I visited a rental firm that hires cleaning machines to stations, schools and shopping halls. They want a self-driving floor scrubber-dryer: a robot that wets a hard floor, scrubs it and takes the dirty water up again in one pass. Hirers are short of night staff, and they treat machines roughly. Units get knocked on door frames, pushed into vans with a flat battery and returned dirty. We plan 1,000 a year.

What they need:

- At least 1,000 m² cleaned an hour, turns included, and 2.2 hours on a charge.
- 320 N of cleaning solution on board (about 33 litres). It must take up at least 18 litres of dirty water before it calls for emptying, and the structure must bear 250 N of it. Emptying is by gravity, into a sluice whose rim is 200 mm above the floor.
- No more than 700 mm wide, 900 mm long and 1,250 mm high when working, so that it passes their doors and staff can see over it. At most 120 kg with empty tanks.
- Indoor floors at 5 to 40 °C, wet with detergent, with falls of up to 2%. Between jobs it crosses door sills 10 mm high.
- Staff will push down at the back to ease the front over a sill: allow 525 N there.
- With the power off it must stand still on those falls, yet staff must be able to free it and push it.
- Halls have open stairs. It must stop short of them from full speed on a wet floor. It must also stop when its front is touched with 50 N. IEC 63327 applies.
- Operators change the scrubbing heads' wearing parts without tools. The depot takes the battery out with the main housing in place, and replaces knocked outer panels from outside.

How it scrubs, drives and is built is open.

The designer's answer:

**What the floor and the hirer ask for**

At 1 m/s a strip 400 mm wide gives 1,440 m²/h. If turns and overlap take 30%, that leaves 1,008, so I want more width. Two 230 mm discs side by side sweep 464 mm. At 1.02 m/s they give 0.464 × 1.02 × 3,600 = 1,700 m²/h, or about 1,190 after the same loss.

The machine weighs about 118 kg empty and 151 kg with its solution. Three loads shape the frame: the castor's load, 525 N on the handle, and the whole weight on two wheels while the nose is lifted.

**Fitting it into 900 mm**

From the front come castor, brushes, driven wheels and squeegee, so the blades wipe away the wheels' wet tracks. With the squeegee down and its castors trailing, that is 837 mm. One 460 mm disc would do the same width with one motor, but it adds 230 mm of length and ends at 1,067.

The tanks stand high and the battery lies low. The other way round, the dirty tank's floor would lie at about 200 mm, level with the sluice's rim, and wouldn't drain. Here it lies at 611 mm and drains through an elbow at 468. The price is water above electrics. The battery is therefore a sealed IP65 pack, and a rubber collar and tray close the gaps round both tank openings. The power board under the clean tank is still bare, and must be coated or boxed.

**Water in, water out**

The clean tank holds about 35 litres inside its 5 mm walls. The recovery tank measures 258 × 364 mm inside. Up to its full switch, 239 mm above the tank's floor, that makes 22.4 litres, or about 21 less corners and fittings. A float behind the switch protects the blower.

The blower draws up to 12 kPa, so this tank gets 7 mm walls: (7/5)³ makes them 2.7 times as stiff as 5 mm ones. Whether that is enough isn't shown: flat HDPE creeps, so their sag at 40 °C must be worked out, and ribs added if need be.

The squeegee's blades span 590 mm, well past the brushes. Seven notches of 6 × 9 mm in the front blade total 378 mm². With the 5 mm gaps under the end seals that makes about 660, little more than the 616 of the hole into the suction spout, so the air stays fast where it picks up water. A squeegee fixed behind the axle would be dragged off its strip in turns, so this one swings 25° each way. A spring centres it. An actuator lifts the blades for reversing and sills, by about 35 mm once they are centred and about 13 mm at full swing.

**Pressing and turning the brushes**

Four parallel links of 130 mm keep the deck level over 40 mm of lift. Lowered, it rests on the brushes with about 115 N of its own weight. A spring adds 50 mm × 1.3 N/mm = 65 N. A slot at the actuator's eye lets the deck follow the floor and 14 mm of bristle wear.

Each disc needs about 90 N × 0.5 × 0.08 m = 3.6 N m; its gearmotor gives 7. The discs turn against each other, so their torques cancel. Raising the deck takes 115 N plus the spring's 118 N, against a 750 N actuator.

**Driving, holding and freeing the wheels**

A 2% fall takes 30 N, rolling 30, a start at 0.5 m/s² 76, and I allow 80 for brushes and blades. Those 216 N at a 75 mm radius are 8.1 N m a wheel during the start, and 5.3 at a steady speed. The direct-drive hub motors give 8 N m continuously and 20 at peak.

Spring-applied brakes of 18 N m hold 2 × 18 / 0.075 = 480 N. A lever at the rear frees both by cable, and its switch bars driving meanwhile.

With the nose lifted and both tanks full, a wheel can carry (176 kg × 9.81 + 525) / 2 = 1,126 N. The stainless axle is 25 mm thick with a 12 mm bore. At its boss, 84 mm from the tyre's middle, that is 95 N m and 65 MPa.

**The castor and the handle**

I estimate the empty machine's centre of mass at most 80 mm ahead of the axle. The castor then carries up to (1,158 × 80 + 320 × 260) / 368 = 478 N. With half as much again for a sill it is about 720 N, too close to its 75 kg rating (736 N) for an estimate. Two 5 mm steel ribs take this load back to the wheel brackets.

The handle is a gravity die-cast aluminium loop. Plastic walls creep under a bolt, so aluminium sleeves carry the clamping through the body onto two braces that are screwed to the steel shelf. Under 525 N the worst of the four M6 bolts sees about 580 N of shear. Roughly 5 kN of clamp × 0.15 gives 750 N of friction. Each brace's rear screw at the shelf sees 263 × 349 / 110 = 830 N, so it would slip in its hole and work loose. That joint needs an M8 screw or a dowel, which the model lacks.

**Seeing, touching and stopping**

A lidar looks out above the bumper, and a depth camera on each side looks down and ahead. Beside each camera an edge sensor sees the floor 550 mm ahead of the castor. A wet stop needs about 0.10 m for a 0.1 s delay and 1.02² / (2 × 1.6) = 0.33 m of braking: 430 mm. Down a 2% fall, which takes 0.2 m/s² off the braking, it is about 475.

The bumper floats on four screws in V-shaped windows. After 6 mm its magnets leave their switches, at about 24 N of spring force. One contact of the stop button drops the contactor and the brakes, the other disables both drivers.

**Power and cables**

The battery stores 25.6 V × 100 Ah = 2,560 Wh; 750 W for 2.2 hours takes 1,650. With 72 Ah it would store 1,843, and age or cold would soon take the tenth to spare. I count on 80% at the end of its life, and on 85% of that at 5 °C: 2,560 × 0.8 × 0.85 = 1,741 Wh. Eight 100 Ah cells, each about 50 mm thick, take up 400 of the case's 439 mm. The pack weighs about 22 kg, 5 more than one of 72 Ah. The motor cables leave through the hollow axles. The body's own cables end in two plugs behind the side doors, so the unscrewed body lifts off once the panels are off and these are drawn.

**Making 1,000 a year**

The frame's plates are laser-cut, bent and welded S235, coated afterwards. Deck and squeegee live in detergent and are stainless 304. Body and tanks are large and hollow, so they are rotationally moulded in HDPE. That process scatters, so the tanks stand on rubber pads and slide on pegs with 3.5 mm of play a side.

Covers, doors, pods and bumper carry bosses, lugs and close seams, which suits injection-moulded ABS. They lean or have draft to leave their moulds. Motors, actuators, blower, pump, castors and sensors are bought.

**Building and repairing it**

The frame comes first, with the electronics panel, then deck, squeegee lift and hub motors, then pump, low shelf, battery, high shelf and tanks. The body goes over them with handle and lid fitted; covers, doors, bumper and squeegee follow.

A brush hangs on magnets, and three lugs drive it. With the deck raised there are 40 mm under the bristles, and 29 mm of drop bring the brush clear of the apron. Laid on the floor, it slides out at the side, with its rim passing under the open door. The battery leaves sideways through a window behind the cover, once its leads are off, the door's pin is drawn and four screws are out from below.

**Check against the brief**

- Area: about 1,190 m²/h by calculation, to be tested. The discs leave 4 mm between them, which only splayed bristles can cover.
- Running time: not shown. An aged battery at 5 °C gives 1,741 Wh, or 791 W for 2.2 hours. Its maker must warrant the 80% and the 85% that this counts on. On the flat, brushes and wheels take 136 + 112 W at their shafts, the blower up to 350 and the power board up to 132: 730 W before the motors' losses. The draw must be measured, and the blower throttled or the battery enlarged if it passes 791.
- Solution: met, 35 litres of room. Dirty water: met, about 21 litres. It is less than the clean tank holds, so a full load may need one stop to empty. The shelf for 250 N is 3 mm steel on two bulkheads, to be proof-loaded.
- Emptying: the fall is met; the short hose's reach over a sluice is to be tested.
- Size: met, 610 wide, 1,098 high and 837 long, or about 621 by 880 with the squeegee fully swung. At that swing the suction hose must stretch a little.
- Mass: open, at an estimated 118 kg, with hoses and cables. That leaves only 2 kg, and the sprung castor and rated scanner that it still needs will take some of them, so the first machine is to be weighed with both, and lightened if it passes 120.
- Falls of 2%: met for driving, with 5.3 N m a wheel against 8. Beyond 2° it shouldn't scrub, since the castor grows light; anti-tip rollers catch it at 5°. To prove that the castor stays down up to 2°, the centre of mass must be measured with only the dirty tank full.
- Sills of 10 mm: missed on wet floors, though the clearance is met. Those rollers are the lowest point, at 12 mm, so higher sills are out. Climbing takes about 440 N at the castor, against 530 N at the motors' peak, and is to be tested wet. A slow climb would fail there, as the wet stop counts on only 151 × 1.6 = 242 N of grip; it must take sills at a run. The castor's rating leaves no room for that knock, so it must be a sprung one, at a speed to be worked out for it and for the driven wheels.
- 525 N on the handle: open for strength. The handle's own bolts hold, but the braces' rear screws slip, and the shelf's 3 mm rim behind them is to be worked out. By my estimate a machine full of solution needs about 620 N to lift its nose, so staff may have to drain some first. A 10 mm sill asks for less: 525 N leaves 478 − 525 × 284 / 368 = 73 N on the castor, which then climbs with a push of about 70 N.
- Holding and freeing: met, with 480 N of braking against 35 N on the fall with both tanks full, and the release lever. If the power fails in mid-job, the self-locking actuators leave brushes and blades down, and the machine is heavier to push.
- Stairs: 75 mm in hand down a 2% fall by calculation, to be tested wet. No sensor sees the floor behind, so it may reverse only over floor that it has just crossed.
- Touch at 50 N: missed. The bumper trips at about 24 N plus friction, to be tested, but it gives only 23 mm, far less than the stopping distance, so lidar and cameras must slow the robot first. They must bring it to 0.05 m/s, where it stops in 0.1 × 0.05 + 0.05² / (2 × 1.6) = 0.006 m, inside the 9 mm between the switches' trip at 6 mm and the rubber buffers at 15. This slowing must be proven as a safety function under IEC 63327, with a scanner and speed control rated for it.
- Temperature, detergent and IEC 63327: to be tested.
- Brushes without tools, battery with the housing in place, panels from outside: met. The handle is bolted from inside, so changing it means lifting the body off. Taking the squeegee right off still needs a screwdriver for its hose clamp.

The model that follows still has the rigid castor, the braces' M6 rear screws, a bare power board, and a scanner and speed control without a safety rating. The speed for sills isn't worked out, and the slowing to 0.05 m/s isn't proven. All of this holds up its release.

design.py (build123d, millimetres) builds the pieces and their assembly, and ends with product, the parts list, where each made piece names the folder of its shop programs. Its other words: bodies: what moves as one, the first standing still; joins: how the copies of a body hold; joints: a tree, each at 0 in the pose drawn; stops: copies that meet at the end of a range; loops: pins that close a linkage; rolls: how it runs on the floor; springs: their two ends; cables: drawn only; order: each copy with the way it comes from, and how far; show: about six seconds of the product at work; along: threaded on before the wire is fixed; carries: the load of its use; yearly: how many are made in a year; spec: the ratings, loads, sizes and flows of such a product; drives: what moves each axis. Part 1 of 7:

FILE: design.py
"""Floor scrubber-dryer robot. x points to the rear, z up; the origin lies on the floor under the middle of the wheel axle.

 Its left side is -y."""

import functools
import math

from build123d import *


SIDES = (-1, 1)
WALL = 3  # moulded covers
ROTO_WALL, VACUUM_WALL = 5, 7  # body and clean tank; recovery tank
LEAN = 1.2  # body and covers narrow upward by this angle
BOW = 900  # radius of the front and the back in plan
SEAM = 2
EDGE_BREAK = 0.3  # on cut edges that a hand meets
ROOT_R = 1  # at the roots of moulded ribs and bosses

# Body. Outlines in plan are: front, rear, half width, front corner radius, rear corner radius.
FLOOR = 189  # top of the chassis plate
BODY_PLAN = (-426, 222, 234, 135, 100)
SHOULDER_Z, SHOULDER_TILT = 980, 6.5
TOP_Z, TOP_TILT = 1000, 3.6
TOP_PLAN = (-352, 193, 198, 104, 92)
FOOT_R, SHOULDER_R, TOP_R = 8, 8, 7
FOOT_FLANGE, FOOT_HALF = 33, 222
BODY_NOTCH_X, BODY_NOTCH_Z = 88, 300
BOARD_WINDOW, BATTERY_WINDOW, WINDOW_TOP, WINDOW_SLOPE, SIDE_CUT = (-310, -180), (-140, 110), 470, (100, 110), 15  # service windows behind the covers
REAR_WINDOW, FRONT_WINDOW = (250, 338, 780), (184, 227, 443)  # width, from z, to z
FRONT_HATCH, FRONT_HATCH_T, FRONT_HATCH_GAP, FRONT_SEAL = (212, 203, 469), 2, 1, (7, 1.5)  # over the front window; its seal's width and free thickness
FRONT_SCREWS = [(s * 55, z) for z in (213, 458) for s in SIDES]
FRONT_SPACER = (10, 0.02)  # round each screw: its diameter, and its foot's height over the body
WINDOW_R = 20
BODY_BOLTS = [(x, s * y) for x, y in ((-402, 45), (-364, 180), (-160, 212)) for s in SIDES]
BODY_TIES, SHELF_STANDOFF = ((-65, 613), (45, 613)), (12, 10)  # x and z of the screws into the high shelf; diameter and length
DRIVER_HOLE = 11  # lets a straight driver through to a screw

# Grey covers and doors
SKIRT_Z = 46
COVER_PLAN = (-438, 230, 250, 147, 105)
COVER_FRONT, COVER_BACK_Y = -329, 185
DIAGONAL, HANDLE_SEAM_X, HANDLE_SEAM_Z = 49, 107, 874
BAND, BAND_DROP = 51, 8.5  # the bevel along the diagonal
NOSE_BAND, NOSE_DROP, NOSE_R = 67, 14, 130  # the bevel along the front edge
DOOR_REAR, DOOR_TOP, DOOR_R = -95, 290, 15
FINGER_Z, FINGER_R = 138, 10  # the notch in the door's front edge
ARCH = ((77, 138), (93, 170), (95, 294))  # the cover's lower rear edge
ARCH_R = 76
COVER_STUDS, COVER_MAGNETS = ((-160, 330), (-160, 450), (-50, 560), (60, 500), (60, 700)), ((-60, 170), (50, 170))
SOCKET_D, STUD_SEAT, STUD_THREAD, STUD_BOSS = 14, 3, 3.5, 7.5
SONAR_X, SONAR_Z, SONAR_PITCH, SONAR_D = -9, 273, 34, 18
SONAR_RECESS, SONAR_SUNK = (68, 38, 8), 1  # length, height, corner radius; depth
DOOR_PIVOT, DOOR_PIN, DOOR_HOLE, DOOR_OPEN = (-115, 236), (6, 90), 6.3, 60
DOOR_LUGS, DOOR_FOOT, DOOR_MAGNET = (112.7, 182.5), 109.2, (-250, 170)
REAR_COVER_TOP = 895
CLIP_AT, CLIP = (146, 865), (16, 5, 24)  # y and z of the drain hose's clip; its width, and the heights of its screw and of the hose
REAR_SCREWS = [(s * y, z) for y, z in ((105, 325), (105, 820)) for s in SIDES] + [CLIP_AT]
REAR_HOLE, REAR_RECESS = 6.8, 11  # for a screw and its head; wide for M5, since the long moulding's shrinkage scatters against the body's drilled inserts
SWITCH_AT, CHARGE_AT, RELEASE_AT, DRAIN_END_AT = (70, 720), (-45, 720), (70, 600), (95, 468)  # y and z on the rear cover
PANEL_LAND, DRAIN_LAND = (22.3, 31, 1.5), (34, 50, 3)  # hole, flat seat, and how deep that is sunk

# Rear skirt with the vents for cooling air
TAIL_PLAN = (-426, 223, 238, 135, 135)
TAIL_FRONT, TAIL_TOP, TAIL_LOW = 96, 292, (182, 160)
OUTLET_X, OUTLET_Z, OUTLET_R, OUTLET_TOP, OUTLET_Y = 136, 235, 21, 284, 108
GRILLE_FRONT, GRILLE_T = 110, 2.5
HOSE_NOTCH = (250, 200)  # width, up to z
TAIL_SCREWS = [(s * 88, z) for z in (228, 276) for s in SIDES]

# Lid, in the frame of the body's top
LID_PLAN = (-357, 198, 200, 105, 95)
LID_GAP, LID_SEAM, LID_TOP, LID_DRAFT, LID_LIP = 6, 59, 66, 5, 1.5
SCREEN_X, BEZEL, BEZEL_H, SCREEN = -100, (168, 256), 5, (136, 218)
BEZEL_BOSSES = [(SCREEN_X + a * 76, b * 118) for a in SIDES for b in SIDES]
STOP_X, STOP_RING = 87, 62
LID_BOSSES = [(x, s * y) for x, y in ((-295, 120), (-80, 165), (135, 120)) for s in SIDES] + [(STOP_X + s * 29, 0) for s in SIDES]  # the last two take a blow on the button
LID_BOSS_Z = 50
HINGE_X, HINGE_Y, HINGE_HOLES, LID_OPEN = (-190, 20), 206, (-18, 18), 90
LID_BUFFERS = ((-200, -172), (60, -172), (135, 0))
STAY_X, STAY_Y, STAY_Z, STAY_STUDS = -135, (86, -139), 11, (-22, 22)  # its pins on the body and in the lid
STAY_CHANNEL, STAY_PLATE = (28, -175, 100), (50, 300)  # width and ends of its room in the lid; the plate under the body's top
LID_CABLE, LID_LEADS = (-140, 165), ((3.5, 4.5), (-3.5, 4))  # their hole; each cable's y in it and its diameter

# Handle
HANDLE_REAR, HANDLE_HALF, HANDLE_R, HANDLE_BOW = 290, 235, 130, 600
HANDLE_T, GRIP_T, GRIP_FROM = 12, 10, 205
HANDLE_EDGES = ((107, 796, 874), (165, 851, 939), (215, 902, 989), (245, 935, 1007), (270, 957, 1015), (295, 963, 1016))  # x, lower edge, upper edge
HANDLE_BOLTS = ((14, -24, 2.7, 11), (28, 24, 4.2, 16))  # angle round the body's rear corner, height over the arm's middle, spot face from the body, depth of the hole
GRIP_SCREWS = (238, 274)  # x of each
HANDLE_GAP, HANDLE_LEAVES = 1.5, 160  # the arms follow the body at this gap, as far as this x
HANDLE_THREAD, GRIP_THREAD, GRIP_HOLE = (6, 5), (4, 9, 3.3), (4.5, 8.5, 5)  # thread and core; thread, depth, core; shank, head, seat
HANDLE_SLEEVE, SLEEVE_HOLE, SPOT_FACE = (6.4, 18, 18), 22, 18.5  # bore, outside, length; its grommet's hole in the body; its seat in the handle

# Camera pods and lamps
POD_AT, POD_TURN, POD_SIZE, POD_H = (-104, 804), 43, (122, 104), 36
POD_TOE, POD_BLEND = (3.5, 1), 4  # the foot runs out into the body: reach and height of its edge; radius
POD_BOSSES, POD_SCREW_SEAT = ((-30, 8), (30, 8)), 16
CAMERA, CAMERA_FEET, CAMERA_AT = (60, 16, 22), 20, 11  # width, height, depth; its feet and its place across the pod
EDGE_SENSOR, EDGE_FEET, EDGE_AT = (20, 16, 22), 5.5, -31  # beside the camera
POD_WINDOW, POD_R = (84, 18), 30
POD_SILL = (2, 4.2, 3.7)  # from, to, inset
HOOD_Z, HOOD_SIZE, HOOD_H, HOOD_SCREW = (368, 761), (76, 52), 17, 21
HOOD_WELL, HOOD_SEAT = 8.2, 4  # the wells of its screws
LAMP_AT, LAMP_TURN, LAMP_SIZE = (-13, 887), 45, (72, 28)
LAMP_SLOT, LENS_CUP, LENS_T, CUP_T, LENS_FLANGE = (68, 24), (62, 18, 12), 2, 1.4, 0.8  # the grommet's slot in the body; the lens's cup, its face and the cup's wall; the grommet's flange

# Bumper
BUMPER_PLAN = (-502, -212, 229, 105, 170)  # the cheeks turn in behind the doors' edges
BUMPER_REAR, BUMPER_LOW, BUMPER_TOP, BUMPER_EDGE = -336, 48, 121, 8
BUMPER_END_LEAN = 3.5  # the cheeks' ends lean, so that the mould's halves can shut across the open back
BUMPER_TRAVEL, BUMPER_CRUSH, BUMPER_SLOT = 15, 8, 25  # free travel; what the buffers give before the pads meet the springs' pegs; what the slides allow
BUMPER_CHIN = ((-395, 50), (-450, 68), (-510, 78))  # the lower edge rises toward the nose
BUMPER_LAMP = (-474, -390, 83, 104)  # from x, to x, from z, to z
GATE_POCKET = (10, 0.8)  # width and depth, in each lamp's window
BUMPER_SWAY, BUMPER_VEE, BUMPER_SWAY_END = 8, 60, 5  # side travel; half angle of the V that centres a slide; side travel at the slots' rear end
BUMPER_SLIDES, SLIDE_D, SLIDE_SHOE = [(x, s * y) for x, y in ((-390, 160), (-421, 70)) for s in SIDES], 6, 30
BUMPER_SPRING_Y, BUFFER_Y, BUMPER_SPRING_Z, BUFFER = 85, 118, 85, (20, 20)
BUMPER_PAD_X, BUMPER_PAD, BUMPER_WEBS, SPRING_RIBS = -481, (74, 134), (85, 110, 126), (8.2, 4)  # the last: off the spring's axis, and height
BUMPER_SENSOR_AT, SENSOR_MAGNET, SENSOR_GAP = (-422, 102), (6, 3), 2  # the switches are on at rest, and drop out when the magnets have slid 6 off them

# Frame: steel sheet, welded
SHEET, PLATE, THICK, ARM_T = 3, 4, 5, 8
BEND_R = {SHEET: 4, PLATE: 5, THICK: 6.5}
UNDER = FLOOR - PLATE
CHASSIS_HALF, CHASSIS_STEP, CHASSIS_REAR, RIB_Y = 222.5, 86, 142, 190
FRAME_HALF, FRONT_WALL, REAR_WALL, FLANGE = 181, -134, 109, 28  # the bulkheads' front faces
PANEL_X, PANEL_HALF, PANEL_BOLTS = -260, 172, (-140, 0, 140)
LOW_SHELF, HIGH_SHELF, RIM, SIDE_RIM, PAD = 470, 600, 22, 60, 4  # top faces
SHELF_BOLTS, TIE_X = (-130, 0, 130), 207
SHELF_FLANGE, FLANGE_BOLTS = (58, 150), (-130, -80, 80, 130)  # the cables pass between the low shelf's two flanges
NOSE_Z, NOSE_WEB, NOSE_FRONT, NOSE_HALF = 100, -345, -446, 196
CASTOR_X = -398
LIDAR_X, LIDAR_SCREW, CLIFF_AT = -381, 22, (-400, 130)
MAGNET, BUSHING = (12, 3), (20, 16)  # diameter and height; a cable grommet's hole and bore
NOSE_LEADS = (-396, 104)
TIP_X, TIP_D, TIP_GAP = 140, 40, 12  # anti-tip rollers: they touch the floor when the robot rocks back 5 degrees

# Hub motors. Lengths count inward from the wheel's outer face.
WHEEL_D, WHEEL_W, WHEEL_FACE, DRUM_D = 150, 56, 225, 130
DRUM_KNURL = (30, 44, 0.4)  # from, to, depth: a diamond knurl keys the tyre to the drum
ROTOR, STATOR_D = (114, 102, 15, 48), 101  # outside, bore, from, to
OUTER_BEARING, INNER_BEARING = (17, 35, 10, 5), (25, 37, 7, 50)  # bore, outside, width, from
SEAL, BRAKE_SEAL = (25, 35, 7, 66), (60, 75, 8, 64)  # likewise
COVER_T, COVER_HUB, COVER_BOLT_R, COVER_SPIGOT, COVER_BORE = 5, (60, 73), 61, 4, 32
O_RING, O_GROOVE = (111, 1.5), (53, 55, 1.15)  # bore and cord; the groove's sides and depth
AXLE_COLLAR, AXLE_SEAT, AXLE_SHOULDER, AXLE_END, STATOR_BORE = (28, 40, 50), 112, 134, 150, 20
AXLE_THREAD, AXLE_PITCH, AXLE_FLAT, AXLE_BORE, MOTOR_CABLE = 20, 1.5, 8.5, 12, 9
AXLE_BOSS, BOSS_END, AXLE_PLAY, SHIM = 36, 128, 0.04, 0.5  # drill and reamer run out between the boss's end and the axle plate
BEARING_SLIP = 0.01  # the axle stands still under its load, so its bearing seats are g6 and the inner rings slide on by hand
AXLE_KEY, KEY_FLOOR = (6, 18, 28), 6.5  # width, length, middle
LEAD_AT, LEAD_HOLE, BORE_END, ELBOW_OUT = 45, 8, 41, 7
DRUM_WELL, DRUM_RECESS, M4_DEPTH, SEAT_TIGHT = (30, 3.5), (47, 108, 6), 10.5, 0.025  # the bearings' seats are P7 and stay tight 55 K warmer
BRAKE_D, BRAKE_DISC_R, BRAKE_BOLT_R, BRACKET_W, BRACKET_LOW = 100, 25, 34, 104, 44
BRAKE_FLANGE, RELEASE_BOSS = 4, (54, 85, 20)  # the disc's flange; where the release cable enters: height, z and reach

# Brush deck, in a frame on the plate's underside
DECK_X, DECK_Z, DECK_LIFT = -212, 96, 40
BRUSH_Y, BRUSH_D, DECK_R, DECK_WAIST, APRON_H = 117, 230, 122, (-60, 78), 36
MOTOR_D, MOTOR_H, MOTOR_BOLT_R, MOTOR_PILOT, BRUSH_SHAFT = 80, 150, 32, 40, 16
HUB_D, HUB_LOW, HUB_T, HUB_R, NOZZLE_R = 100, -20, 8, 37, 66
HUB_BOSS, HUB_KEYWAY, HUB_LUG = (34, -2), (5, 10.3), 10.5
BRUSH_BORE, BRUSH_PILOT = 44, (43.4, 28, 3, 12)  # the cone that leads a brush on: root, tip, plain length, height
BRUSH_DAM, BRUSH_HOLES = (72, 76, 80, 13), (10, 12)  # radii of its lip, inside and outside, and its height; diameter and number of the holes at its foot
LINK, LINK_X, LINK_Z, LINK_Y, PIVOT_D = 130, -70, (108, 150), 46, 8
CLEVIS, CLEVIS_PIN, CLEVIS_FLOAT = (32, 29), 43, 28  # length and width; the pin's height and float
ACTUATOR, MOUNT_REACH = 173, 26  # eye to eye, drawn in
DECK_SPRING_X, DECK_SPRING, SPRING_SEAT = -245, (3.2, 42, 12, 175), (35, 30, 16)  # wire, outside, coils, free length; root, tip, height

# Squeegee, as it lies on the floor
LIFT_PIVOT, LIFT_ANGLE, LIFT_X = (-60, 70), 9, 145
SWING_X, SWING, GUIDE_X, ANCHOR_X = -10, 25, 60, 190
FORK_PLAY, FORK_PIN, FORK_FLOAT, FORK_RIB = 1, 45, 30, (-30, 10, 20)  # side play; the pin's height and float; the ribs' front end and their heights there and at the guide
POST, POST_PLAY, TRACK_ROLLER = (12, 42), 0.6, (16, 11, 6, 16)  # side and length; in the arm's slot; diameter, width, stud and its length
POST_THREAD = (6, 14, 5)  # thread, depth, core
SLEEVE, SLEEVE_BORE, LUG_SHOULDER = (12, 4.3), 8.2, 6  # the spacer under a spring lug
LUG, LUG_HOLE, LUG_T = (16, 10, 13.5), 3.2, 1.5  # eye, tongue, and from the eye to the hole for the spring's hook
BEAM_TOP, WALL_LOW, BLADE_TOP, BAND_Z = 81, 28, 72, (22, 70)
FORK_Z = BEAM_TOP + ARM_T + 1
REAR_ARC, FRONT_ARC = (270, 556), (214, 830)  # apex and radius of the faces that the blades lie on
REAR_BLADE, FRONT_BLADE, STRAP = 4, 3, 1.5
BLADE_HALF, BEAM_HALF, BLADE_SCREWS, BLADE_SCREW_Z = 295, 286, range(-250, 251, 100), 48
END_SEAL_AT, END_SEAL_TURN, END_SEAL = (183.8, 270), 24, (21.4, 29.4, 5, 4)  # free width between the walls and between the blades, floor gap, thickness
ROLLER_AT, ROLLER_D, ROLLER_H = (191, 258), 94, 20
TRAILER_AT, TRAILER_D, TRAILER_TRAIL, TRAILER_HEAD = (298, 170), 48, 13, 66
KNOB_AT, SPOUT_X, SPOUT_D, SPOUT_WALL, SPOUT_LEAN, SPOUT_L = (236, 100), 241, 32, 1.5, 25, 50  # the spout takes a 32 mm vacuum hose

# Water and air
TANK_HALF, TANK_R = 189, 20
CLEAN_PLAN, CLEAN_TOP, FILLER_X, FILLER_D, FILLER_TOP, FILLER_BORE = (-381, -138), 925, -235, 96, 964, 66
DIRTY_PLAN, DIRTY_TOP, HATCH_X, HATCH, HATCH_R, HATCH_MOUTH, HATCH_KNOB = (-126, 146), 972, 10, (196, 272), 40, (150, 200, 25), 118
HATCH_WELL, HATCH_PULL, RETAINER_T, PULL_WASHER = (206, 310, 45), (40, 18), 1, (16, 2)  # the well leaves fingers room round the knobs
HATCH_T, HATCH_GAP, GASKET_T, GASKET_W, HATCH_HOLE = 8, 5.5, 5, 10, 6.6
FILLER_PLAY, SPILL_RIM, SPILL_GRIP, TRAY_T, TRAY_LIP = 8, 3, 0.5, 2, 6  # collar and tray between the tanks and the body's top
TANK_INSERT, TANK_SCREWS = (10, 15), {LOW_SHELF: ((-262, -196), 512), HIGH_SHELF: ((-62, 62), 640)}  # diameter and length; x and z of the pegs through each shelf's rims
TANK_PLAY, TANK_PEG = 3.5, (10, 12)  # between a tank and each rim, for the moulding's scatter; diameter and length
PAD_SIZE, PIPE_WALL, INSERT_D, TANK_HOLE = (20, 220, 4), 2, 8, 16
PIPE_D, GROMMET_D, PIPE_AT, PIPE_Z = 40, 50, (-10, -96), (566, 928)
FLOAT_D, FLOAT_BORE, FLOAT_DROP, FLOAT_OFF = 60, 70, 116, 72  # the ball lies below the cage's windows, out of the air stream, until the tank-full switch is wet
FLOAT_TURN, FLOAT_SILL, FLOAT_BEND = 40, 46, 34  # it stands clear of the basket's way out; the windows' sill under the seat; the return bend's height
FLOAT_MOUTH = PIPE_D - 2 * PIPE_WALL
FLOAT_RISE = FLOAT_DROP - FLOAT_D / 2 - math.sqrt(FLOAT_D**2 - FLOAT_MOUTH**2) / 2
INLET_AT, DRAIN_AT, ELBOW_R, OUTLET_AT = (0, 915), (-15, DRAIN_END_AT[0]), 26, (-215, -130)
ELBOW_IN = 80  # it carries the basket under the tank's mouth
DRAIN_THREAD, DRAIN_NECK, DRAIN_BORE, DRAIN_GASKET = (33.2, 2.31), 12, 21, (46, 2)  # G1 and its length outside the wall
DRAIN_ELBOW_AT, DRAIN_TURN, DRAIN_NOZZLE = (17, 20), 38, (45, 55)  # root of the elbow's outer tail, and its lean; the nozzle below and above its clip
SUCTION_HOSE, DRAIN_HOSE, TUBE, PUSH_IN, CUFF = (SPOUT_D, 40), (25, 32), 8, 14, 28  # bore and outside; the solution's tube and its push-in ports; a cuff's length
SUCTION_BOW, SUCTION_FOOT = (12, 88, 520, 58, 73), 213.3  # the hose's slack: back, out, its height, half its crown, each flank's run; where it turns to the spout
STRAINER_AT, STRAINER_PORT, STRAINER_SCREW = (-210, -209), 10, 24  # under the chassis, behind the left door
BLOWER_TOP, BLOWER_MOUNT_R, BLOWER_OUTLET = 582, 84, (100, -44, -32)
EXHAUST_X, EXHAUST_Z, EXHAUST_BEND, EXHAUST_EAR = 168, (172, 500), (48, 45), 32  # the pipe and its ends; the bend's outside and radius
EXHAUST_Y, OUTLET_LEVEL = PIPE_AT[1] + BLOWER_OUTLET[1], BLOWER_TOP + BLOWER_OUTLET[2]
LOW_LEVEL, HIGH_LEVEL, STEM_D, PORT_D = (-229, 510), (0, 850), 12, 18  # x and z of the level switches; their stem and its seal's hole

# Electrics. A module is: y, z, width, height, depth.
BATTERY, BATTERY_X, BATTERY_BOLTS = (234, 439, 245), -11, (78, 150)
COMPUTER, WHEEL_DRIVER, MOTOR_DRIVER = (-85, 392, 150, 110, 45), (-85, 268, 150, 97, 31), (85, 268, 140, 97, 34)
PUMP, VALVE = (-105, 375, 120, 84, 64), (105, 375, 70, 40, 48)
CONTACTOR, FUSE, CHARGE_RELAY = (85, 368, 66, 56, 58), (85, 420, 80, 30, 34), (-80, 370, 60, 50, 36)
MODULE_FOOT, MODULE_WELL, MODULE_INBOARD = 5, 9, 20  # the panel's screws stand this far inboard, in view of the front window
HARNESS_AT, HARNESS, HARNESS_EAR = (-273, 203), (40, 24, 30), (27, 3)  # the connectors of the body's cables, in the side windows; their ears' reach and thickness
BOARD, BOARD_AT, BOARD_T, BOARD_LIFT = (150, 100), (85, 390), 1.6, 9
BOARD_HOLES = [(x, s * 45) for x in (-70, 0, 70) for s in SIDES]
BOARD_CLIPS, BOARD_SCREWS = BOARD_HOLES[:2], BOARD_HOLES[2:]  # its outer end, which no driver reaches from the front window, snaps on
BOARD_PLUGS = {  # the middle of each socket
    **{name: (x, -40) for name, x in (("right brake", -60), ("left brake", -45), ("contactor", -30), ("pump", -15), ("water valve", 15), ("enable", 30), ("right bumper lamp", 45), ("left bumper lamp", 60))},
    **{name: (x, 40) for name, x in (("right sonars", -55), ("left sonars", -35), ("low level", -15), ("high level", 15), ("right cliff", 29), ("left cliff", 42), ("stop", 57))},
    **{name: (-40, y) for name, y in (("right edge", 30), ("left edge", 22.5), ("mirror contact", 15))},
    **{name: (-65, y) for name, y in (("right lamp", -25), ("left lamp", -15), ("supply", 0), ("computer", 20))},
    **{name: (65, y) for name, y in (("right bumper", -20), ("left bumper", 0), ("CAN", 20))},
}
FRONT_WALL_WINDOWS, REAR_WALL_WINDOWS = [(s * 115, 518, 90, 96) for s in SIDES], [(-123, 530, 90, 96), (94, 541, 132, 60)]  # y, z, width, height
WALL_WAY, WALL_WAY_AT, HOSE_WAY = (95, 20), (0, 452), 50  # cables and drain hose pass the bulkheads above the battery's posts
PANEL_WAY, PANEL_WAYS = (70, 16), [(y, 327) for y in (-90, 0, 90)]
FLOOR_WAY, FLOOR_WAYS = 30, [(x, s * y) for x, y in ((-310, 40), (-363, 100)) for s in SIDES]


# ---------------------------------------------------------------- shapes that several pieces share

LOW = (Align.CENTER, Align.CENTER, Align.MIN)
FLIP = Rot(180, 0, 0)


def tan(angle):
    return math.tan(math.radians(angle))


def sin(angle):
    return math.sin(math.radians(angle))


def cos(angle):
    return math.cos(math.radians(angle))


def facing(at, way, x_dir=None):
    """A place whose z axis points that way."""
    return Location(Plane(origin=at, z_dir=way, x_dir=x_dir))


def plan(sizes, inset=0.0, bow=BOW):
    """An outline with straight sides, bowed ends and round corners."""
    front, rear, half, r_front, r_rear = (v + inset * k for v, k in zip(sizes, (1, -1, -1, -1, -1)))
    bow, ends = bow - inset, []
    for tip, r, way in ((front, r_front, 1), (rear, r_rear, -1)):
        turn = math.asin((half - r) / (bow - r))
        ends.append((tip + way * (bow - (bow - r) * math.cos(turn)), tip + way * bow * (1 - math.cos(turn)), bow * math.sin(turn)))
    (xa, xb, yb), (xc, xd, yd) = ends
    with BuildSketch() as outline:
        with BuildLine():
            Line((xa, -half), (xc, -half))
            RadiusArc((xc, -half), (xd, -yd), -r_rear)
            RadiusArc((xd, -yd), (xd, yd), -bow)
            RadiusArc((xd, yd), (xc, half), -r_rear)
            Line((xc, half), (xa, half))
            RadiusArc((xa, half), (xb, yb), -r_front)
            RadiusArc((xb, yb), (xb, -yb), -bow)
            RadiusArc((xb, -yb), (xa, -half), -r_front)
        make_face()
    return outline.sketch.face()


def rounded(*corners):
    """A polygon through corners (x, y) or (x, y, radius)."""
    points = [c[:2] for c in corners]
    if sum(a[0] * b[1] - a[1] * b[0] for a, b in zip(points, points[1:] + points[:1])) < 0:
        points.reverse()
    with BuildSketch() as outline:
        Polygon(*points, align=None)
        for corner in corners:
            if len(corner) > 2:
                fillet(outline.vertices().sort_by_distance((*corner[:2], 0))[0], corner[2])
    return outline.sketch.face()


def column(sizes, base, z0, z1, inset=0.0, lean=LEAN):
    """The leaning prism whose outline at height base has these sizes."""
    with BuildPart() as prism:
        extrude(Pos(0, 0, z0) * plan(sizes, inset + (z0 - base) * tan(lean)), z1 - z0, dir=(0, 0, 1), taper=lean)
    return prism.part


def post(place, d, height, draft=1.0):
    """A drafted boss or core pin, d across at its root."""
    return place * Solid.make_cone(d / 2, d / 2 - height * tan(draft), height)


def pilot(place, screw, depth):
    """The cored hole of a tapping screw, going in along the place's z."""
    return post(place, 0.8 * screw, depth, 0.6)


def sharp_edges(piece, edges, inside):
    """Those of the edges along which two faces meet in a sharp corner: an inside one, or an outside one."""
    faces, found = {}, []
    for face in piece.faces():
        for edge in face.edges():
            faces.setdefault(edge, []).append(face)
    for edge in edges:
        a, b = (faces[edge][k].normal_at(edge @ 0.5) for k in (0, -1))
        if a.get_angle(b) > 30 and piece.is_inside(edge @ 0.5 + (a - b) * 0.05) == inside:
            found.append(edge)
    return found


def deburred(blank, t):
    """A piece of sheet of this thickness, with its outline broken on both faces."""
    with BuildPart() as piece:
        add(blank)
        holes = {edge for face in piece.faces() for wire in face.inner_wires() for edge in wire.edges()}
        outline = [edge for edge in piece.edges() if edge not in holes and abs(edge.length - t) > 0.01]
        chamfer(sharp_edges(piece.part, outline, inside=False), EDGE_BREAK)
    return piece.part


def rod(place, d, z0, z1):
    return place * Solid.make_cylinder(d / 2, z1 - z0, Plane.XY.offset(z0))


def block(x0, x1, y0, y1, z0, z1):
    return Solid.make_box(abs(x1 - x0), abs(y1 - y0), abs(z1 - z0), Plane(origin=(min(x0, x1), min(y0, y1), min(z0, z1))))


def turned(*profile):
    """A solid about z from corners (radius, z)."""
    with BuildPart() as solid:
        with BuildSketch(Plane.XZ):
            add(rounded(*profile))
        revolve(axis=Axis.Z)
    return solid.part


def mirrored(piece):
    with BuildPart() as other:
        mirror(piece, about=Plane.XZ)
    return other.part


def flange(at, out, up, width, reach, t):
    """A square bend and its leg. It starts at the sheet's edge, on the face that it folds toward, and ends reach above that face."""
    r = BEND_R[t]
    with BuildPart() as leg:
        with BuildSketch(Plane(origin=at, x_dir=out, z_dir=Vector(out).cross(Vector(up)))):
            with Locations((0, r)):
                Circle(r + t)
                Circle(r, mode=Mode.SUBTRACT)
                Rectangle(r + t, r + t, align=(Align.MIN, Align.MAX), mode=Mode.INTERSECT)
            with Locations((r, r)):
                Rectangle(t, reach - r, align=Align.MIN)
        extrude(amount=width / 2, both=True)
    return leg.part


def channel(length, width, height, t):
    """A U of sheet along x, with its web on z = 0."""
    flat = width / 2 - t - BEND_R[t]
    with BuildPart() as u:
        Box(length, 2 * flat, t, align=LOW)
        add([flange((0, s * flat, t), (0, s, 0), (0, 0, 1), length, height - t, t) for s in SIDES])
    return u.part


def ring_of(radius, count, start=0):
    return [(radius * cos(start + 360 * k / count), radius * sin(start + 360 * k / count)) for k in range(count)]


def corners(width, height, at=(0, 0)):
    return [(at[0] + a * width / 2, at[1] + b * height / 2) for a in SIDES for b in SIDES]


def along_x(y, z, x=0):
    return facing((x, y, z), (1, 0, 0))


def along_y(x, z, y=0):
    return facing((x, y, z), (0, 1, 0))


def body_half(z, inset=0.0):
    return BODY_PLAN[2] - inset - (z - FLOOR) * tan(LEAN)


def cover_half(z, inset=0.0):
    return COVER_PLAN[2] - inset - (z - SKIRT_Z) * tan(LEAN)


def bowed(tip, y, inset):
    """x of a bowed end at y."""
    return tip - math.copysign(BOW - math.sqrt((BOW - inset) ** 2 - y * y), tip)


def body_end(tip, y, z, inset=0.0):
    return bowed(tip, y, inset + (z - FLOOR) * tan(LEAN))


def cover_back(y, z, inset=0.0):
    return bowed(COVER_PLAN[1], y, inset + (z - SKIRT_Z) * tan(LEAN))


def on_side(side, x, z, turn=0, half=body_half):
    """A place on a side wall: z outward, y rising to the rear at that angle."""
    out = Vector(0, side * cos(LEAN), sin(LEAN))
    rising = Vector(cos(turn), -side * sin(LEAN) * sin(turn), cos(LEAN) * sin(turn))
    return facing((x, side * half(z), z), out, rising.cross(out))


def on_front(z, y=0):
    """A place on the body's front: z outward, y up."""
    turn = math.degrees(math.asin(y / BOW))
    return facing((body_end(BODY_PLAN[0], y, z), y, z), (-cos(LEAN) * cos(turn), cos(LEAN) * sin(turn), sin(LEAN)), (-sin(turn), -cos(turn), 0))


TOP = Location((0, 0, TOP_Z), (0, -TOP_TILT, 0))
PODS = [on_side(s, *POD_AT, POD_TURN) for s in SIDES]
LAMPS = [on_side(s, *LAMP_AT, LAMP_TURN) for s in SIDES]
TIES = [facing((x, s * body_half(z), z), (0, s, 0)) for s in SIDES for x, z in BODY_TIES]
SOCKETS = {s: [facing((x, s * body_half(z), z), (0, s, 0)) for x, z in COVER_STUDS] for s in SIDES}
HOODS = [on_front(HOOD_Z[0]) * Pos(0, 0, FRONT_HATCH_GAP + FRONT_HATCH_T), on_front(HOOD_Z[1])]  # the low one sits on the front hatch
POD_CAMERAS, POD_SENSORS = ([pod * Pos(s * x, 0) for s, pod in zip(SIDES, PODS)] for x in (CAMERA_AT, EDGE_AT))
POD_SOCKETS = [pod * Pos(*at) for pod in PODS for at in POD_BOSSES]
HOOD_FEET = [[hood * Pos(s * HOOD_SCREW, 0, bowed(0, HOOD_SCREW, 0)) for s in SIDES] for hood in HOODS]
RIM_Y = TANK_HALF + TANK_PLAY  # the inner face of the shelves' side rims
BRACE_Y = RIM_Y + SHEET + SHELF_STANDOFF[1]
SONARS = [on_side(s, SONAR_X + k * SONAR_PITCH / 2, SONAR_Z, 0, cover_half) * Pos(0, 0, -SONAR_SUNK) for s in SIDES for k in SIDES]
WHEELS = [facing((0, s * WHEEL_FACE, WHEEL_D / 2), (0, -s, 0), (0, 0, 1)) for s in SIDES]
DECK = Pos(DECK_X, 0, DECK_Z)
BRUSHES = [DECK * Pos(0, s * BRUSH_Y) for s in SIDES]
LINK_RUN = math.sqrt(LINK ** 2 - (DECK_LIFT / 2) ** 2)
LIFT = Pos(LIFT_PIVOT[0], 0, LIFT_PIVOT[1]) * Rot(0, -LIFT_ANGLE, 0) * Pos(-LIFT_PIVOT[0], 0, -LIFT_PIVOT[1])
DECK_CLEVIS = Pos(FRONT_WALL - MOUNT_REACH, 0, DECK_Z + PLATE)
ROD_EYES = [(DECK_CLEVIS * Pos(0, 0, CLEVIS_PIN)).position, (LIFT * Pos(LIFT_X, 0, FORK_Z + PLATE + FORK_PIN)).position]
TOP_EYES = [Vector(x, 0, eye.Z + math.sqrt(ACTUATOR ** 2 - (x - eye.X) ** 2)) for x, eye in zip((FRONT_WALL - MOUNT_REACH, REAR_WALL + SHEET + MOUNT_REACH), ROD_EYES)]
ACTUATORS = [facing(top, top - eye, Vector(0, 1, 0).cross(top - eye)) for top, eye in zip(TOP_EYES, ROD_EYES)]


def on_wall(module, x, way):
    """A module's place on an upright sheet: z away from the sheet, y up."""
    return facing((x, *module[:2]), (way, 0, 0), (0, way, 0))


def module_screws(module):
    """Two holes in a module's foot."""
    y, _, width, height, _ = module
    if module in (COMPUTER, WHEEL_DRIVER, MOTOR_DRIVER):
        return [(math.copysign(MODULE_INBOARD, y), s * (height / 2 - 16)) for s in SIDES]
    return [(0 if module == PUMP else s * (width / 2 - 9), s * (height / 2 - 7)) for s in SIDES]


MODULES = {
    "Computer": (COMPUTER, on_wall(COMPUTER, PANEL_X, -1)),
    "Wheel driver": (WHEEL_DRIVER, on_wall(WHEEL_DRIVER, PANEL_X, -1)),
    "Motor driver": (MOTOR_DRIVER, on_wall(MOTOR_DRIVER, PANEL_X, -1)),
    "Pump": (PUMP, on_wall(PUMP, FRONT_WALL, -1)),
    "Water valve": (VALVE, on_wall(VALVE, FRONT_WALL, -1)),
    "Contactor": (CONTACTOR, on_wall(CONTACTOR, REAR_WALL + SHEET, 1)),
    "Fuse holder": (FUSE, on_wall(FUSE, REAR_WALL + SHEET, 1)),
    "Charge relay": (CHARGE_RELAY, on_wall(CHARGE_RELAY, REAR_WALL + SHEET, 1)),
}


def module_seats(*names, z=MODULE_FOOT):
    """Where these modules' screws bear, on their feet."""
    return [MODULES[n][1] * Pos(*at, z) for n in names for at in module_screws(MODULES[n][0])]


PANEL_MODULES, FRONT_MODULES, REAR_MODULES = ("Computer", "Wheel driver", "Motor driver"), ("Pump", "Water valve"), ("Contactor", "Fuse holder", "Charge relay")
POWER_BOARD = on_wall(BOARD_AT, PANEL_X - BOARD_LIFT, -1)
HARNESSES = [Pos(HARNESS_AT[0], s * HARNESS_AT[1], FLOOR) for s in SIDES]
HARNESS_SCREWS = [(HARNESS_AT[0] + u * HARNESS_EAR[0], s * HARNESS_AT[1]) for s in SIDES for u in SIDES]


# ---------------------------------------------------------------- body

@functools.cache
def body_skin(inset=0.0):
    shoulder = Plane(Location((0, 0, SHOULDER_Z - 0.55 * inset), (0, -SHOULDER_TILT, 0)))
    top = TOP * Pos(0, 0, -inset)
    with BuildPart() as skin:
        add(column(BODY_PLAN, FLOOR, FLOOR + inset, TOP_Z + 30, inset))
        split(bisect_by=shoulder, keep=Keep.BOTTOM)
        loft([skin.faces().sort_by(Axis.Z)[-1], top * plan(TOP_PLAN, 0.55 * inset)], ruled=True)
        for level, r in ((shoulder, SHOULDER_R), (Plane(top), TOP_R), (Plane.XY.offset(FLOOR + inset), FOOT_R)):
            fillet([e for e in skin.edges() if all(abs(level.to_local_coords(e @ t).Z) < 0.01 for t in (0, 0.5, 1))], r - inset)
    return skin.part


def foot_opening():
    """What is routed out of the body's floor, so that it passes over the tanks and the battery."""
    with BuildSketch() as opening:
        add(plan(BODY_PLAN, FOOT_FLANGE))
        for x0, x1 in (BOARD_WINDOW, (BATTERY_WINDOW[0], 260)):
            with Locations(((x0 + x1) / 2, 0)):
                RectangleRounded(x1 - x0, 2 * FOOT_HALF, 12)
        fillet([opening.vertices().sort_by_distance((BOARD_WINDOW[0], s * (BODY_PLAN[2] - FOOT_FLANGE - 5), 0))[0] for s in SIDES], 6)
    return opening.sketch.face()


def side_windows():
    """Pump and valve come out by the first, the battery by the second."""
    (x0, x1), (x2, x3), (run, rise), low = BOARD_WINDOW, BATTERY_WINDOW, WINDOW_SLOPE, FLOOR - 20
    return [rounded((x0, low), (x1, low), (x1, WINDOW_TOP, WINDOW_R), (x0 + run, WINDOW_TOP, WINDOW_R), (x0, WINDOW_TOP - rise, WINDOW_R)),
            rounded((x2, low), (x3, low), (x3, WINDOW_TOP, WINDOW_R), (x2, WINDOW_TOP, WINDOW_R))]


def end_window(sizes, grow=0.0):
    """An outline in y and z, on the front or the back."""
    half, z0, z1 = sizes[0] / 2 + grow, sizes[1] - grow, sizes[2] + grow
    return rounded(*[(y, z, WINDOW_R + grow) for y, z in ((-half, z0), (half, z0), (half, z1), (-half, z1))])


def oval(length, width, grow=0.0):
    with BuildSketch() as slot:
        SlotOverall(length + grow, width + grow, rotation=90)
    return slot.sketch.face()


def filler_opening(grow=0.0):
    with BuildSketch() as opening:
        with Locations((FILLER_X, 0)):
            Circle(FILLER_D / 2 + FILLER_PLAY + grow)
    return opening.sketch.face()


def hatch_opening(grow=0.0):
    with BuildSketch() as opening:
        with Locations((HATCH_X, 0)):
            RectangleRounded(HATCH_WELL[0] + 2 * grow, HATCH_WELL[1] + 2 * grow, HATCH_WELL[2] + grow)
    return opening.sketch.face()


def pod_feet():
    """Where the screws of the cameras and the edge sensors go into the body's inserts."""
    return [at * Pos(*foot) for row, feet in ((POD_CAMERAS, CAMERA_HOLES), (POD_SENSORS, EDGE_HOLES)) for at in row for foot in feet]


def body_holes():
    """The holes that are drilled in the body: a place on the outside, and a diameter."""
    holes = [(facing((x, y, FLOOR), (0, 0, -1)), INSERT_D) for x, y in BODY_BOLTS]
    holes += [(place, SOCKET_D) for s in SIDES for place in SOCKETS[s]] + [(place, SLEEVE_HOLE) for place in TIES + handle_seats()]
    holes += [(place, SOCKET_D) for place in POD_SOCKETS] + [(pod * Pos(0, -8), 20) for pod in PODS]
    holes += [(place, 5) for place in pod_feet()]
    holes += [(place, 5) for place in HOOD_FEET[1]] + [(HOODS[1], 20)]
    holes += [(facing((body_end(BODY_PLAN[1], y, z), y, z), (1, 0, 0)), 6) for y, z in REAR_SCREWS]
    holes += [(on_front(z, y), 6) for y, z in FRONT_SCREWS]
    holes += [(TOP * Pos(x + u, HINGE_Y - 34), 5.5) for x in HINGE_X for u in HINGE_HOLES] + [(TOP * Pos(*LID_CABLE), 20)]
    holes += [(TOP * Pos(STAY_X, STAY_Y[0] + v), 5.5) for v in STAY_STUDS]
    return holes


@functools.cache
def make_body():
    with BuildPart() as body:
        add(body_skin())
        add(body_skin(ROTO_WALL), mode=Mode.SUBTRACT)
        extrude(Pos(0, 0, FLOOR - 1) * foot_opening(), 12, mode=Mode.SUBTRACT)
        add(block(BODY_NOTCH_X, 300, -300, 300, 0, BODY_NOTCH_Z), mode=Mode.SUBTRACT)
        for side in SIDES:
            extrude([Plane.XZ.offset(-side * BODY_PLAN[2]) * window for window in side_windows()], SIDE_CUT, dir=(0, -side, 0), mode=Mode.SUBTRACT)
        extrude([lamp * oval(*LAMP_SLOT) for lamp in LAMPS], 10, both=True, mode=Mode.SUBTRACT)
        extrude(Plane.YZ.offset(150) * end_window(REAR_WINDOW), 100, mode=Mode.SUBTRACT)
        extrude(Plane.YZ.offset(BODY_PLAN[0]) * end_window(FRONT_WINDOW), 30, mode=Mode.SUBTRACT)  # computer, drivers and board come out here
        extrude([Pos(0, 0, TOP_Z - 40) * f for f in (filler_opening(), hatch_opening())], 80, mode=Mode.SUBTRACT)
        add([rod(place, d, -ROTO_WALL - 3, 3) for place, d in body_holes()], mode=Mode.SUBTRACT)
    return body.part


def front_layer(inner, outer):
    """A layer on the body's front, between these distances from it."""
    with BuildPart() as layer:
        add(column(BODY_PLAN, FLOOR, FLOOR, LOW_SHELF + 20, -outer))
        add(column(BODY_PLAN, FLOOR, FLOOR - 1, LOW_SHELF + 21, -inner), mode=Mode.SUBTRACT)
        add(block(-500, -300, -300, 300, 0, 1000), mode=Mode.INTERSECT)
    return layer.part


def front_hatch_holes():
    """A point on the outside, and a diameter."""
    screws = [((on_front(z, y) * Pos(0, 0, FRONT_HATCH_GAP + FRONT_HATCH_T)).position, 6.5) for y, z in FRONT_SCREWS]
    return screws + [(place.position, 5) for place in HOOD_FEET[0]] + [(HOODS[0].position, 20)]


def front_hatch_pins():
    return [post(facing(at + Vector(-2, 0, 0), (1, 0, 0)), d, 8) for at, d in front_hatch_holes()]


@functools.cache
def make_front_hatch():
    with BuildPart() as hatch:
        add(front_layer(FRONT_HATCH_GAP, FRONT_HATCH_GAP + FRONT_HATCH_T))
        extrude(Plane.YZ.offset(BODY_PLAN[0] + 20) * end_window(FRONT_HATCH, 0.2), -30, taper=1, mode=Mode.INTERSECT)
        add([rod(on_front(z, y), *FRONT_SPACER, FRONT_HATCH_GAP + 0.5) for y, z in FRONT_SCREWS])  # they set the seal's squeeze
        add(front_hatch_pins(), mode=Mode.SUBTRACT)
    return hatch.part


@functools.cache
def make_front_seal():
    """Drawn at its free thickness."""
    with BuildPart() as seal:
        add(front_layer(0, FRONT_SEAL[1]))
        for grow, mode in ((FRONT_SEAL[0] + 1, Mode.INTERSECT), (1, Mode.SUBTRACT)):
            extrude(Plane.YZ.offset(BODY_PLAN[0] - 10) * end_window(FRONT_WINDOW, grow), 40, mode=mode)
    return seal.part


# ---------------------------------------------------------------- covers and doors

def diagonal(x, below=0.0):
    return HANDLE_SEAM_Z + (x - HANDLE_SEAM_X) * tan(DIAGONAL) - below / cos(DIAGONAL)


@functools.cache
def cover_skin(inset=0.0):
    """The face of the grey covers, bevelled on the left side along the diagonal and the front edge."""
    def point(x, z, drop):
        return Vector(x, -cover_half(z, inset + drop), z)

    crease = COVER_FRONT + NOSE_BAND
    with BuildPart() as skin:
        add(column(COVER_PLAN, SKIRT_Z, -20, 1000, inset))
        for a, b, c in ((point(0, diagonal(0, BAND), 0), point(100, diagonal(100, BAND), 0), point(0, diagonal(0), BAND_DROP)),
                        (point(crease, 100, 0), point(crease, 300, 0), point(COVER_FRONT, 100, NOSE_DROP))):
            split(bisect_by=Plane(origin=a, z_dir=(b - a).cross(c - a)), keep=Keep.BOTTOM)
    return skin.part


def side_panel(outline):
    """The part of the left cover's wall that lies within an outline in x and z."""
    with BuildPart() as panel:
        add(cover_skin())
        add(cover_skin(WALL), mode=Mode.SUBTRACT)
        extrude(Plane.XZ.offset(COVER_BACK_Y) * outline, 80, mode=Mode.INTERSECT)
    return panel.part


def magnet_boss(x, z):
    """It brings a magnet up to a flange of the chassis."""
    root, height = facing((x, -cover_half(z, 2), z), (0, 1, 0)), cover_half(z, 2) - CHASSIS_HALF - BEND_R[PLATE] - PLATE
    with BuildPart() as boss:
        add(post(root, 16, height))
        add([post(root * Pos(0, 0, height) * FLIP, 9, height - 1), rod(root, MAGNET[0] + 0.1, height - MAGNET[1], height)], mode=Mode.SUBTRACT)
    return boss.part


def sonar_recess(grow=0.0, depth=SONAR_SUNK):
    """The shallow field round the left pair of sonars."""
    length, height, r = SONAR_RECESS
    with BuildPart() as recess:
        with BuildSketch(Plane(on_side(-1, SONAR_X, SONAR_Z, 90, cover_half)).offset(-depth)):
            RectangleRounded(length + 2 * grow, height + 2 * grow, r + grow)
        extrude(amount=SONAR_SUNK + 1, taper=-30)
    return recess.part

@functools.cache
def make_left_cover():
    seam, jamb, lintel = HANDLE_SEAM_X - SEAM / 2, DOOR_REAR + SEAM, DOOR_TOP + SEAM
    under_handle = [(x - (k == 0) * SEAM / 2, low - SEAM) for k, (x, low, _) in enumerate(HANDLE_EDGES[:3])]
    outline = rounded((jamb, SKIRT_Z), (ARCH[0][0], SKIRT_Z, 4), (*ARCH[0], 25), (*ARCH[1], 25), (*ARCH[2], ARCH_R), (240, ARCH[2][1]), (240, under_handle[2][1]),
                      *under_handle[::-1], (seam, diagonal(seam)), (COVER_FRONT, diagonal(COVER_FRONT), NOSE_R), (COVER_FRONT, lintel), (jamb, lintel, DOOR_R + SEAM))
    with BuildPart() as cover:
        add(side_panel(outline))
        for x, z in COVER_STUDS:
            root = facing((x, -cover_half(z, 2), z), (0, 1, 0))
            height = cover_half(z, 2) - body_half(z) - STUD_SEAT
            add(post(root, STUD_BOSS, height))
            add(pilot(root * Pos(0, 0, height) * FLIP, STUD_THREAD, height - 0.2), mode=Mode.SUBTRACT)
        add([magnet_boss(*at) for at in COVER_MAGNETS])
        add(sonar_recess(1, SONAR_SUNK + WALL))
        add(sonar_recess(), mode=Mode.SUBTRACT)
        add([rod(facing(place.position, (0, -1, 0)), SONAR_D, -5, 5) for place in SONARS[:2]], mode=Mode.SUBTRACT)
    return cover.part


@functools.cache
def make_right_cover():
    return mirrored(make_left_cover())


@functools.cache
def left_door_moulding():
    with BuildSketch() as outline:
        add(rounded((COVER_FRONT, SKIRT_Z, 3), (DOOR_REAR, SKIRT_Z), (DOOR_REAR, DOOR_TOP, DOOR_R), (COVER_FRONT, DOOR_TOP)))
        with Locations((COVER_FRONT, FINGER_Z)):
            Circle(FINGER_R, mode=Mode.SUBTRACT)
    with BuildPart() as door:
        add(side_panel(outline.sketch.face()))
        for z in DOOR_LUGS:
            with BuildSketch(Plane.XZ.offset(cover_half(z, 2))):
                with Locations((DOOR_PIVOT[0], z)):
                    Rectangle(17, 3.6)
            extrude(amount=-(cover_half(z, 2) - DOOR_PIVOT[1] + 8), taper=0.6)
        add(magnet_boss(*DOOR_MAGNET))
    return door.part


@functools.cache
def make_left_door():
    with BuildPart() as door:
        add(left_door_moulding())
        add(rod(Pos(DOOR_PIVOT[0], -DOOR_PIVOT[1]), DOOR_HOLE, DOOR_LUGS[0] - 5, DOOR_LUGS[1] + 5), mode=Mode.SUBTRACT)
    return door.part


@functools.cache
def make_right_door():
    return mirrored(make_left_door())


REAR_LANDS = [(along_x(y, z, cover_back(y, z, land[2])), *land) for land, row in ((PANEL_LAND, (SWITCH_AT, CHARGE_AT, RELEASE_AT)), (DRAIN_LAND, (DRAIN_END_AT,))) for y, z in row]


def rear_cover_recesses():
    """A sunk seat for each screw, and flat lands for the main switch, the charging socket, the brakes' release and the drain hose."""
    return [rod(along_x(y, z, cover_back(y, z, 1.2)), REAR_RECESS, 0, 6) for y, z in REAR_SCREWS] + [post(land * Pos(0, 0, 8) * FLIP, seat + 0.3, 8) for land, _, seat, _ in REAR_LANDS]


@functools.cache
def make_rear_cover():
    half, low = COVER_BACK_Y - SEAM, ARCH[2][1]
    with BuildPart() as cover:
        add(column(COVER_PLAN, SKIRT_Z, low, REAR_COVER_TOP))
        add(column(COVER_PLAN, SKIRT_Z, -20, 1000, WALL), mode=Mode.SUBTRACT)
        add(block(0, 300, -half, half, 0, 1000), mode=Mode.INTERSECT)
        for y, z in REAR_SCREWS:
            seat = cover_back(y, z, 1.2)
            foot = body_end(BODY_PLAN[1], abs(y) - 6, z - 6)
            add(post(facing((seat - 0.8, y, z), (-1, 0, 0)), 12, seat - 0.8 - foot))
            add(post(facing((foot, y, z), (1, 0, 0)), REAR_HOLE, seat - foot + 1), mode=Mode.SUBTRACT)
        for land, hole, seat, sunk in REAR_LANDS:
            add(post(land * Pos(0, 0, sunk + 2) * FLIP, seat + 5, sunk + 2 + WALL) & column(COVER_PLAN, SKIRT_Z, -20, 1000, WALL / 2))
            add(rod(land, hole, -8, 1), mode=Mode.SUBTRACT)
        add(rear_cover_recesses(), mode=Mode.SUBTRACT)
    return cover.part


def tail_column(inset):
    return column(TAIL_PLAN, 0, 100, 350, inset, 0)


def outlet(grow=0.0):
    """Side view of the air outlets in the rear skirt."""
    with BuildSketch() as shape:
        with Locations((OUTLET_X, OUTLET_Z)):
            Circle(OUTLET_R + grow)
        low, high = OUTLET_Z - OUTLET_R - grow, OUTLET_TOP + grow
        start = (OUTLET_X - (OUTLET_R + grow) * sin(45), OUTLET_Z + (OUTLET_R + grow) * cos(45))
        add(rounded((OUTLET_X, low), (240, low - 2), (240, high + 1), (start[0] + high - start[1], high, 30), start))
    return shape.sketch.face()


@functools.cache
def make_rear_skirt():
    with BuildPart() as skirt:
        add(tail_column(0))
        add(tail_column(WALL), mode=Mode.SUBTRACT)
        with BuildSketch(Plane.XZ):
            add(rounded((TAIL_FRONT, TAIL_LOW[0]), (200, TAIL_LOW[1]), (240, TAIL_LOW[1] + 1), (240, TAIL_TOP - 1), (TAIL_FRONT, TAIL_TOP + 1)))
        extrude(amount=300, both=True, mode=Mode.INTERSECT)
        for side in SIDES:
            extrude(Plane.XZ.offset(-side * OUTLET_Y) * outlet(), 200, dir=(0, side, 0), mode=Mode.SUBTRACT)
        half, top = HOSE_NOTCH[0] / 2, HOSE_NOTCH[1]
        extrude(Plane.YZ.offset(150) * rounded((-half, 100), (half, 100), (half, top, 25), (-half, top, 25)), 100, mode=Mode.SUBTRACT)
        for y, z in TAIL_SCREWS:
            seat = facing((bowed(TAIL_PLAN[1], y, 0.8), y, z), (1, 0, 0))
            add([rod(seat, 11, 0, 5), rod(seat, 5.5, -10, 1)], mode=Mode.SUBTRACT)
    return skirt.part


@functools.cache
def make_outlet_grille():
    with BuildPart() as grille:
        add(tail_column(WALL + 0.05))
        add(tail_column(WALL + GRILLE_T), mode=Mode.SUBTRACT)
        with BuildSketch(Plane.XZ):
            add(rounded((GRILLE_FRONT, 209), (240, 207), (240, TAIL_TOP - 1), (GRILLE_FRONT, TAIL_TOP - 3)))
        extrude(amount=300, both=True, mode=Mode.INTERSECT)
        with BuildSketch(Plane.YZ.offset(120)):
            with Locations(*[(s * 150, 249) for s in SIDES]):
                with GridLocations(8, 1, 10, 1):
                    Rectangle(4, 66)
        extrude(amount=120, mode=Mode.SUBTRACT)
        for y, z in TAIL_SCREWS:
            root = facing((bowed(TAIL_PLAN[1], y, WALL + 1.4), y, z), (-1, 0, 0))
            add(post(root, 10, root.position.X - TIE_X))
            add(post(root * Pos(0, 0, root.position.X - TIE_X) * FLIP, 5.9, 16), mode=Mode.SUBTRACT)
    return grille.part


# ---------------------------------------------------------------- lid

@functools.cache
def tray_skin(inset=0.0):
    with BuildPart() as skin:
        extrude(Pos(0, 0, LID_SEAM) * plan(LID_PLAN, inset), LID_SEAM - LID_GAP - inset, dir=(0, 0, -1), taper=LID_DRAFT)
        fillet(skin.edges().group_by(Axis.Z)[0], 4.5 - inset)
    return skin.part


def stay_channel(grow=0.0):
    """The stay's room in the lid's underside."""
    width, y0, y1 = STAY_CHANNEL
    with BuildPart() as room:
        with BuildSketch(Plane.XY.offset(LID_GAP)):
            with Locations((STAY_X, (y0 + y1) / 2)):
                RectangleRounded(width + 2 * grow, y1 - y0 + 2 * grow, 6 + grow)
        extrude(amount=2 * STAY_Z - LID_GAP + grow, taper=2)
        fillet(room.edges().group_by(Axis.Z)[-1], 1.5 + grow)
    return room.part


def lid_wells():
    return [post(Pos(*at, LID_GAP), 13, LID_BOSS_Z - WALL - LID_GAP, 2) for at in LID_BOSSES] + [stay_channel()]


@functools.cache
def make_lid_tray():
    floor = LID_GAP + WALL
    with BuildPart() as tray:
        add(tray_skin())
        add(tray_skin(WALL), mode=Mode.SUBTRACT)
        for at in LID_BOSSES:  # screw wells
            add(post(Pos(*at, floor - 0.5), 18, LID_BOSS_Z - floor + 0.5, 2))
            add(rod(Pos(*at), 4.6, 0, LID_SEAM), mode=Mode.SUBTRACT)
        add(stay_channel(WALL))
        add(lid_wells(), mode=Mode.SUBTRACT)
        for level, r in ((floor, WALL / 2), (LID_GAP, 1.5 * WALL)):  # roots and mouths of the wells and the channel
            face = tray.faces().filter_by(Plane.XY).filter_by_position(Axis.Z, level - 0.1, level + 0.1).sort_by(SortBy.AREA)[-1]
            fillet([edge for wire in face.inner_wires() for edge in wire.edges()], r)
        add([rod(Pos(STAY_X, STAY_Y[1] + v), 5.5, 0, LID_SEAM) for v in STAY_STUDS], mode=Mode.SUBTRACT)
        for at in [(x + u, HINGE_Y - 22) for x in HINGE_X for u in HINGE_HOLES]:
            add(rod(Pos(*at), 11, floor - 0.5, floor + 2))
            add(rod(Pos(*at), 5.5, 0, 20), mode=Mode.SUBTRACT)
        add(post(Pos(*LID_CABLE, 0), 20, 20), mode=Mode.SUBTRACT)
        fillet(sharp_edges(tray.part, tray.edges(), inside=True), ROOT_R)
    return tray.part
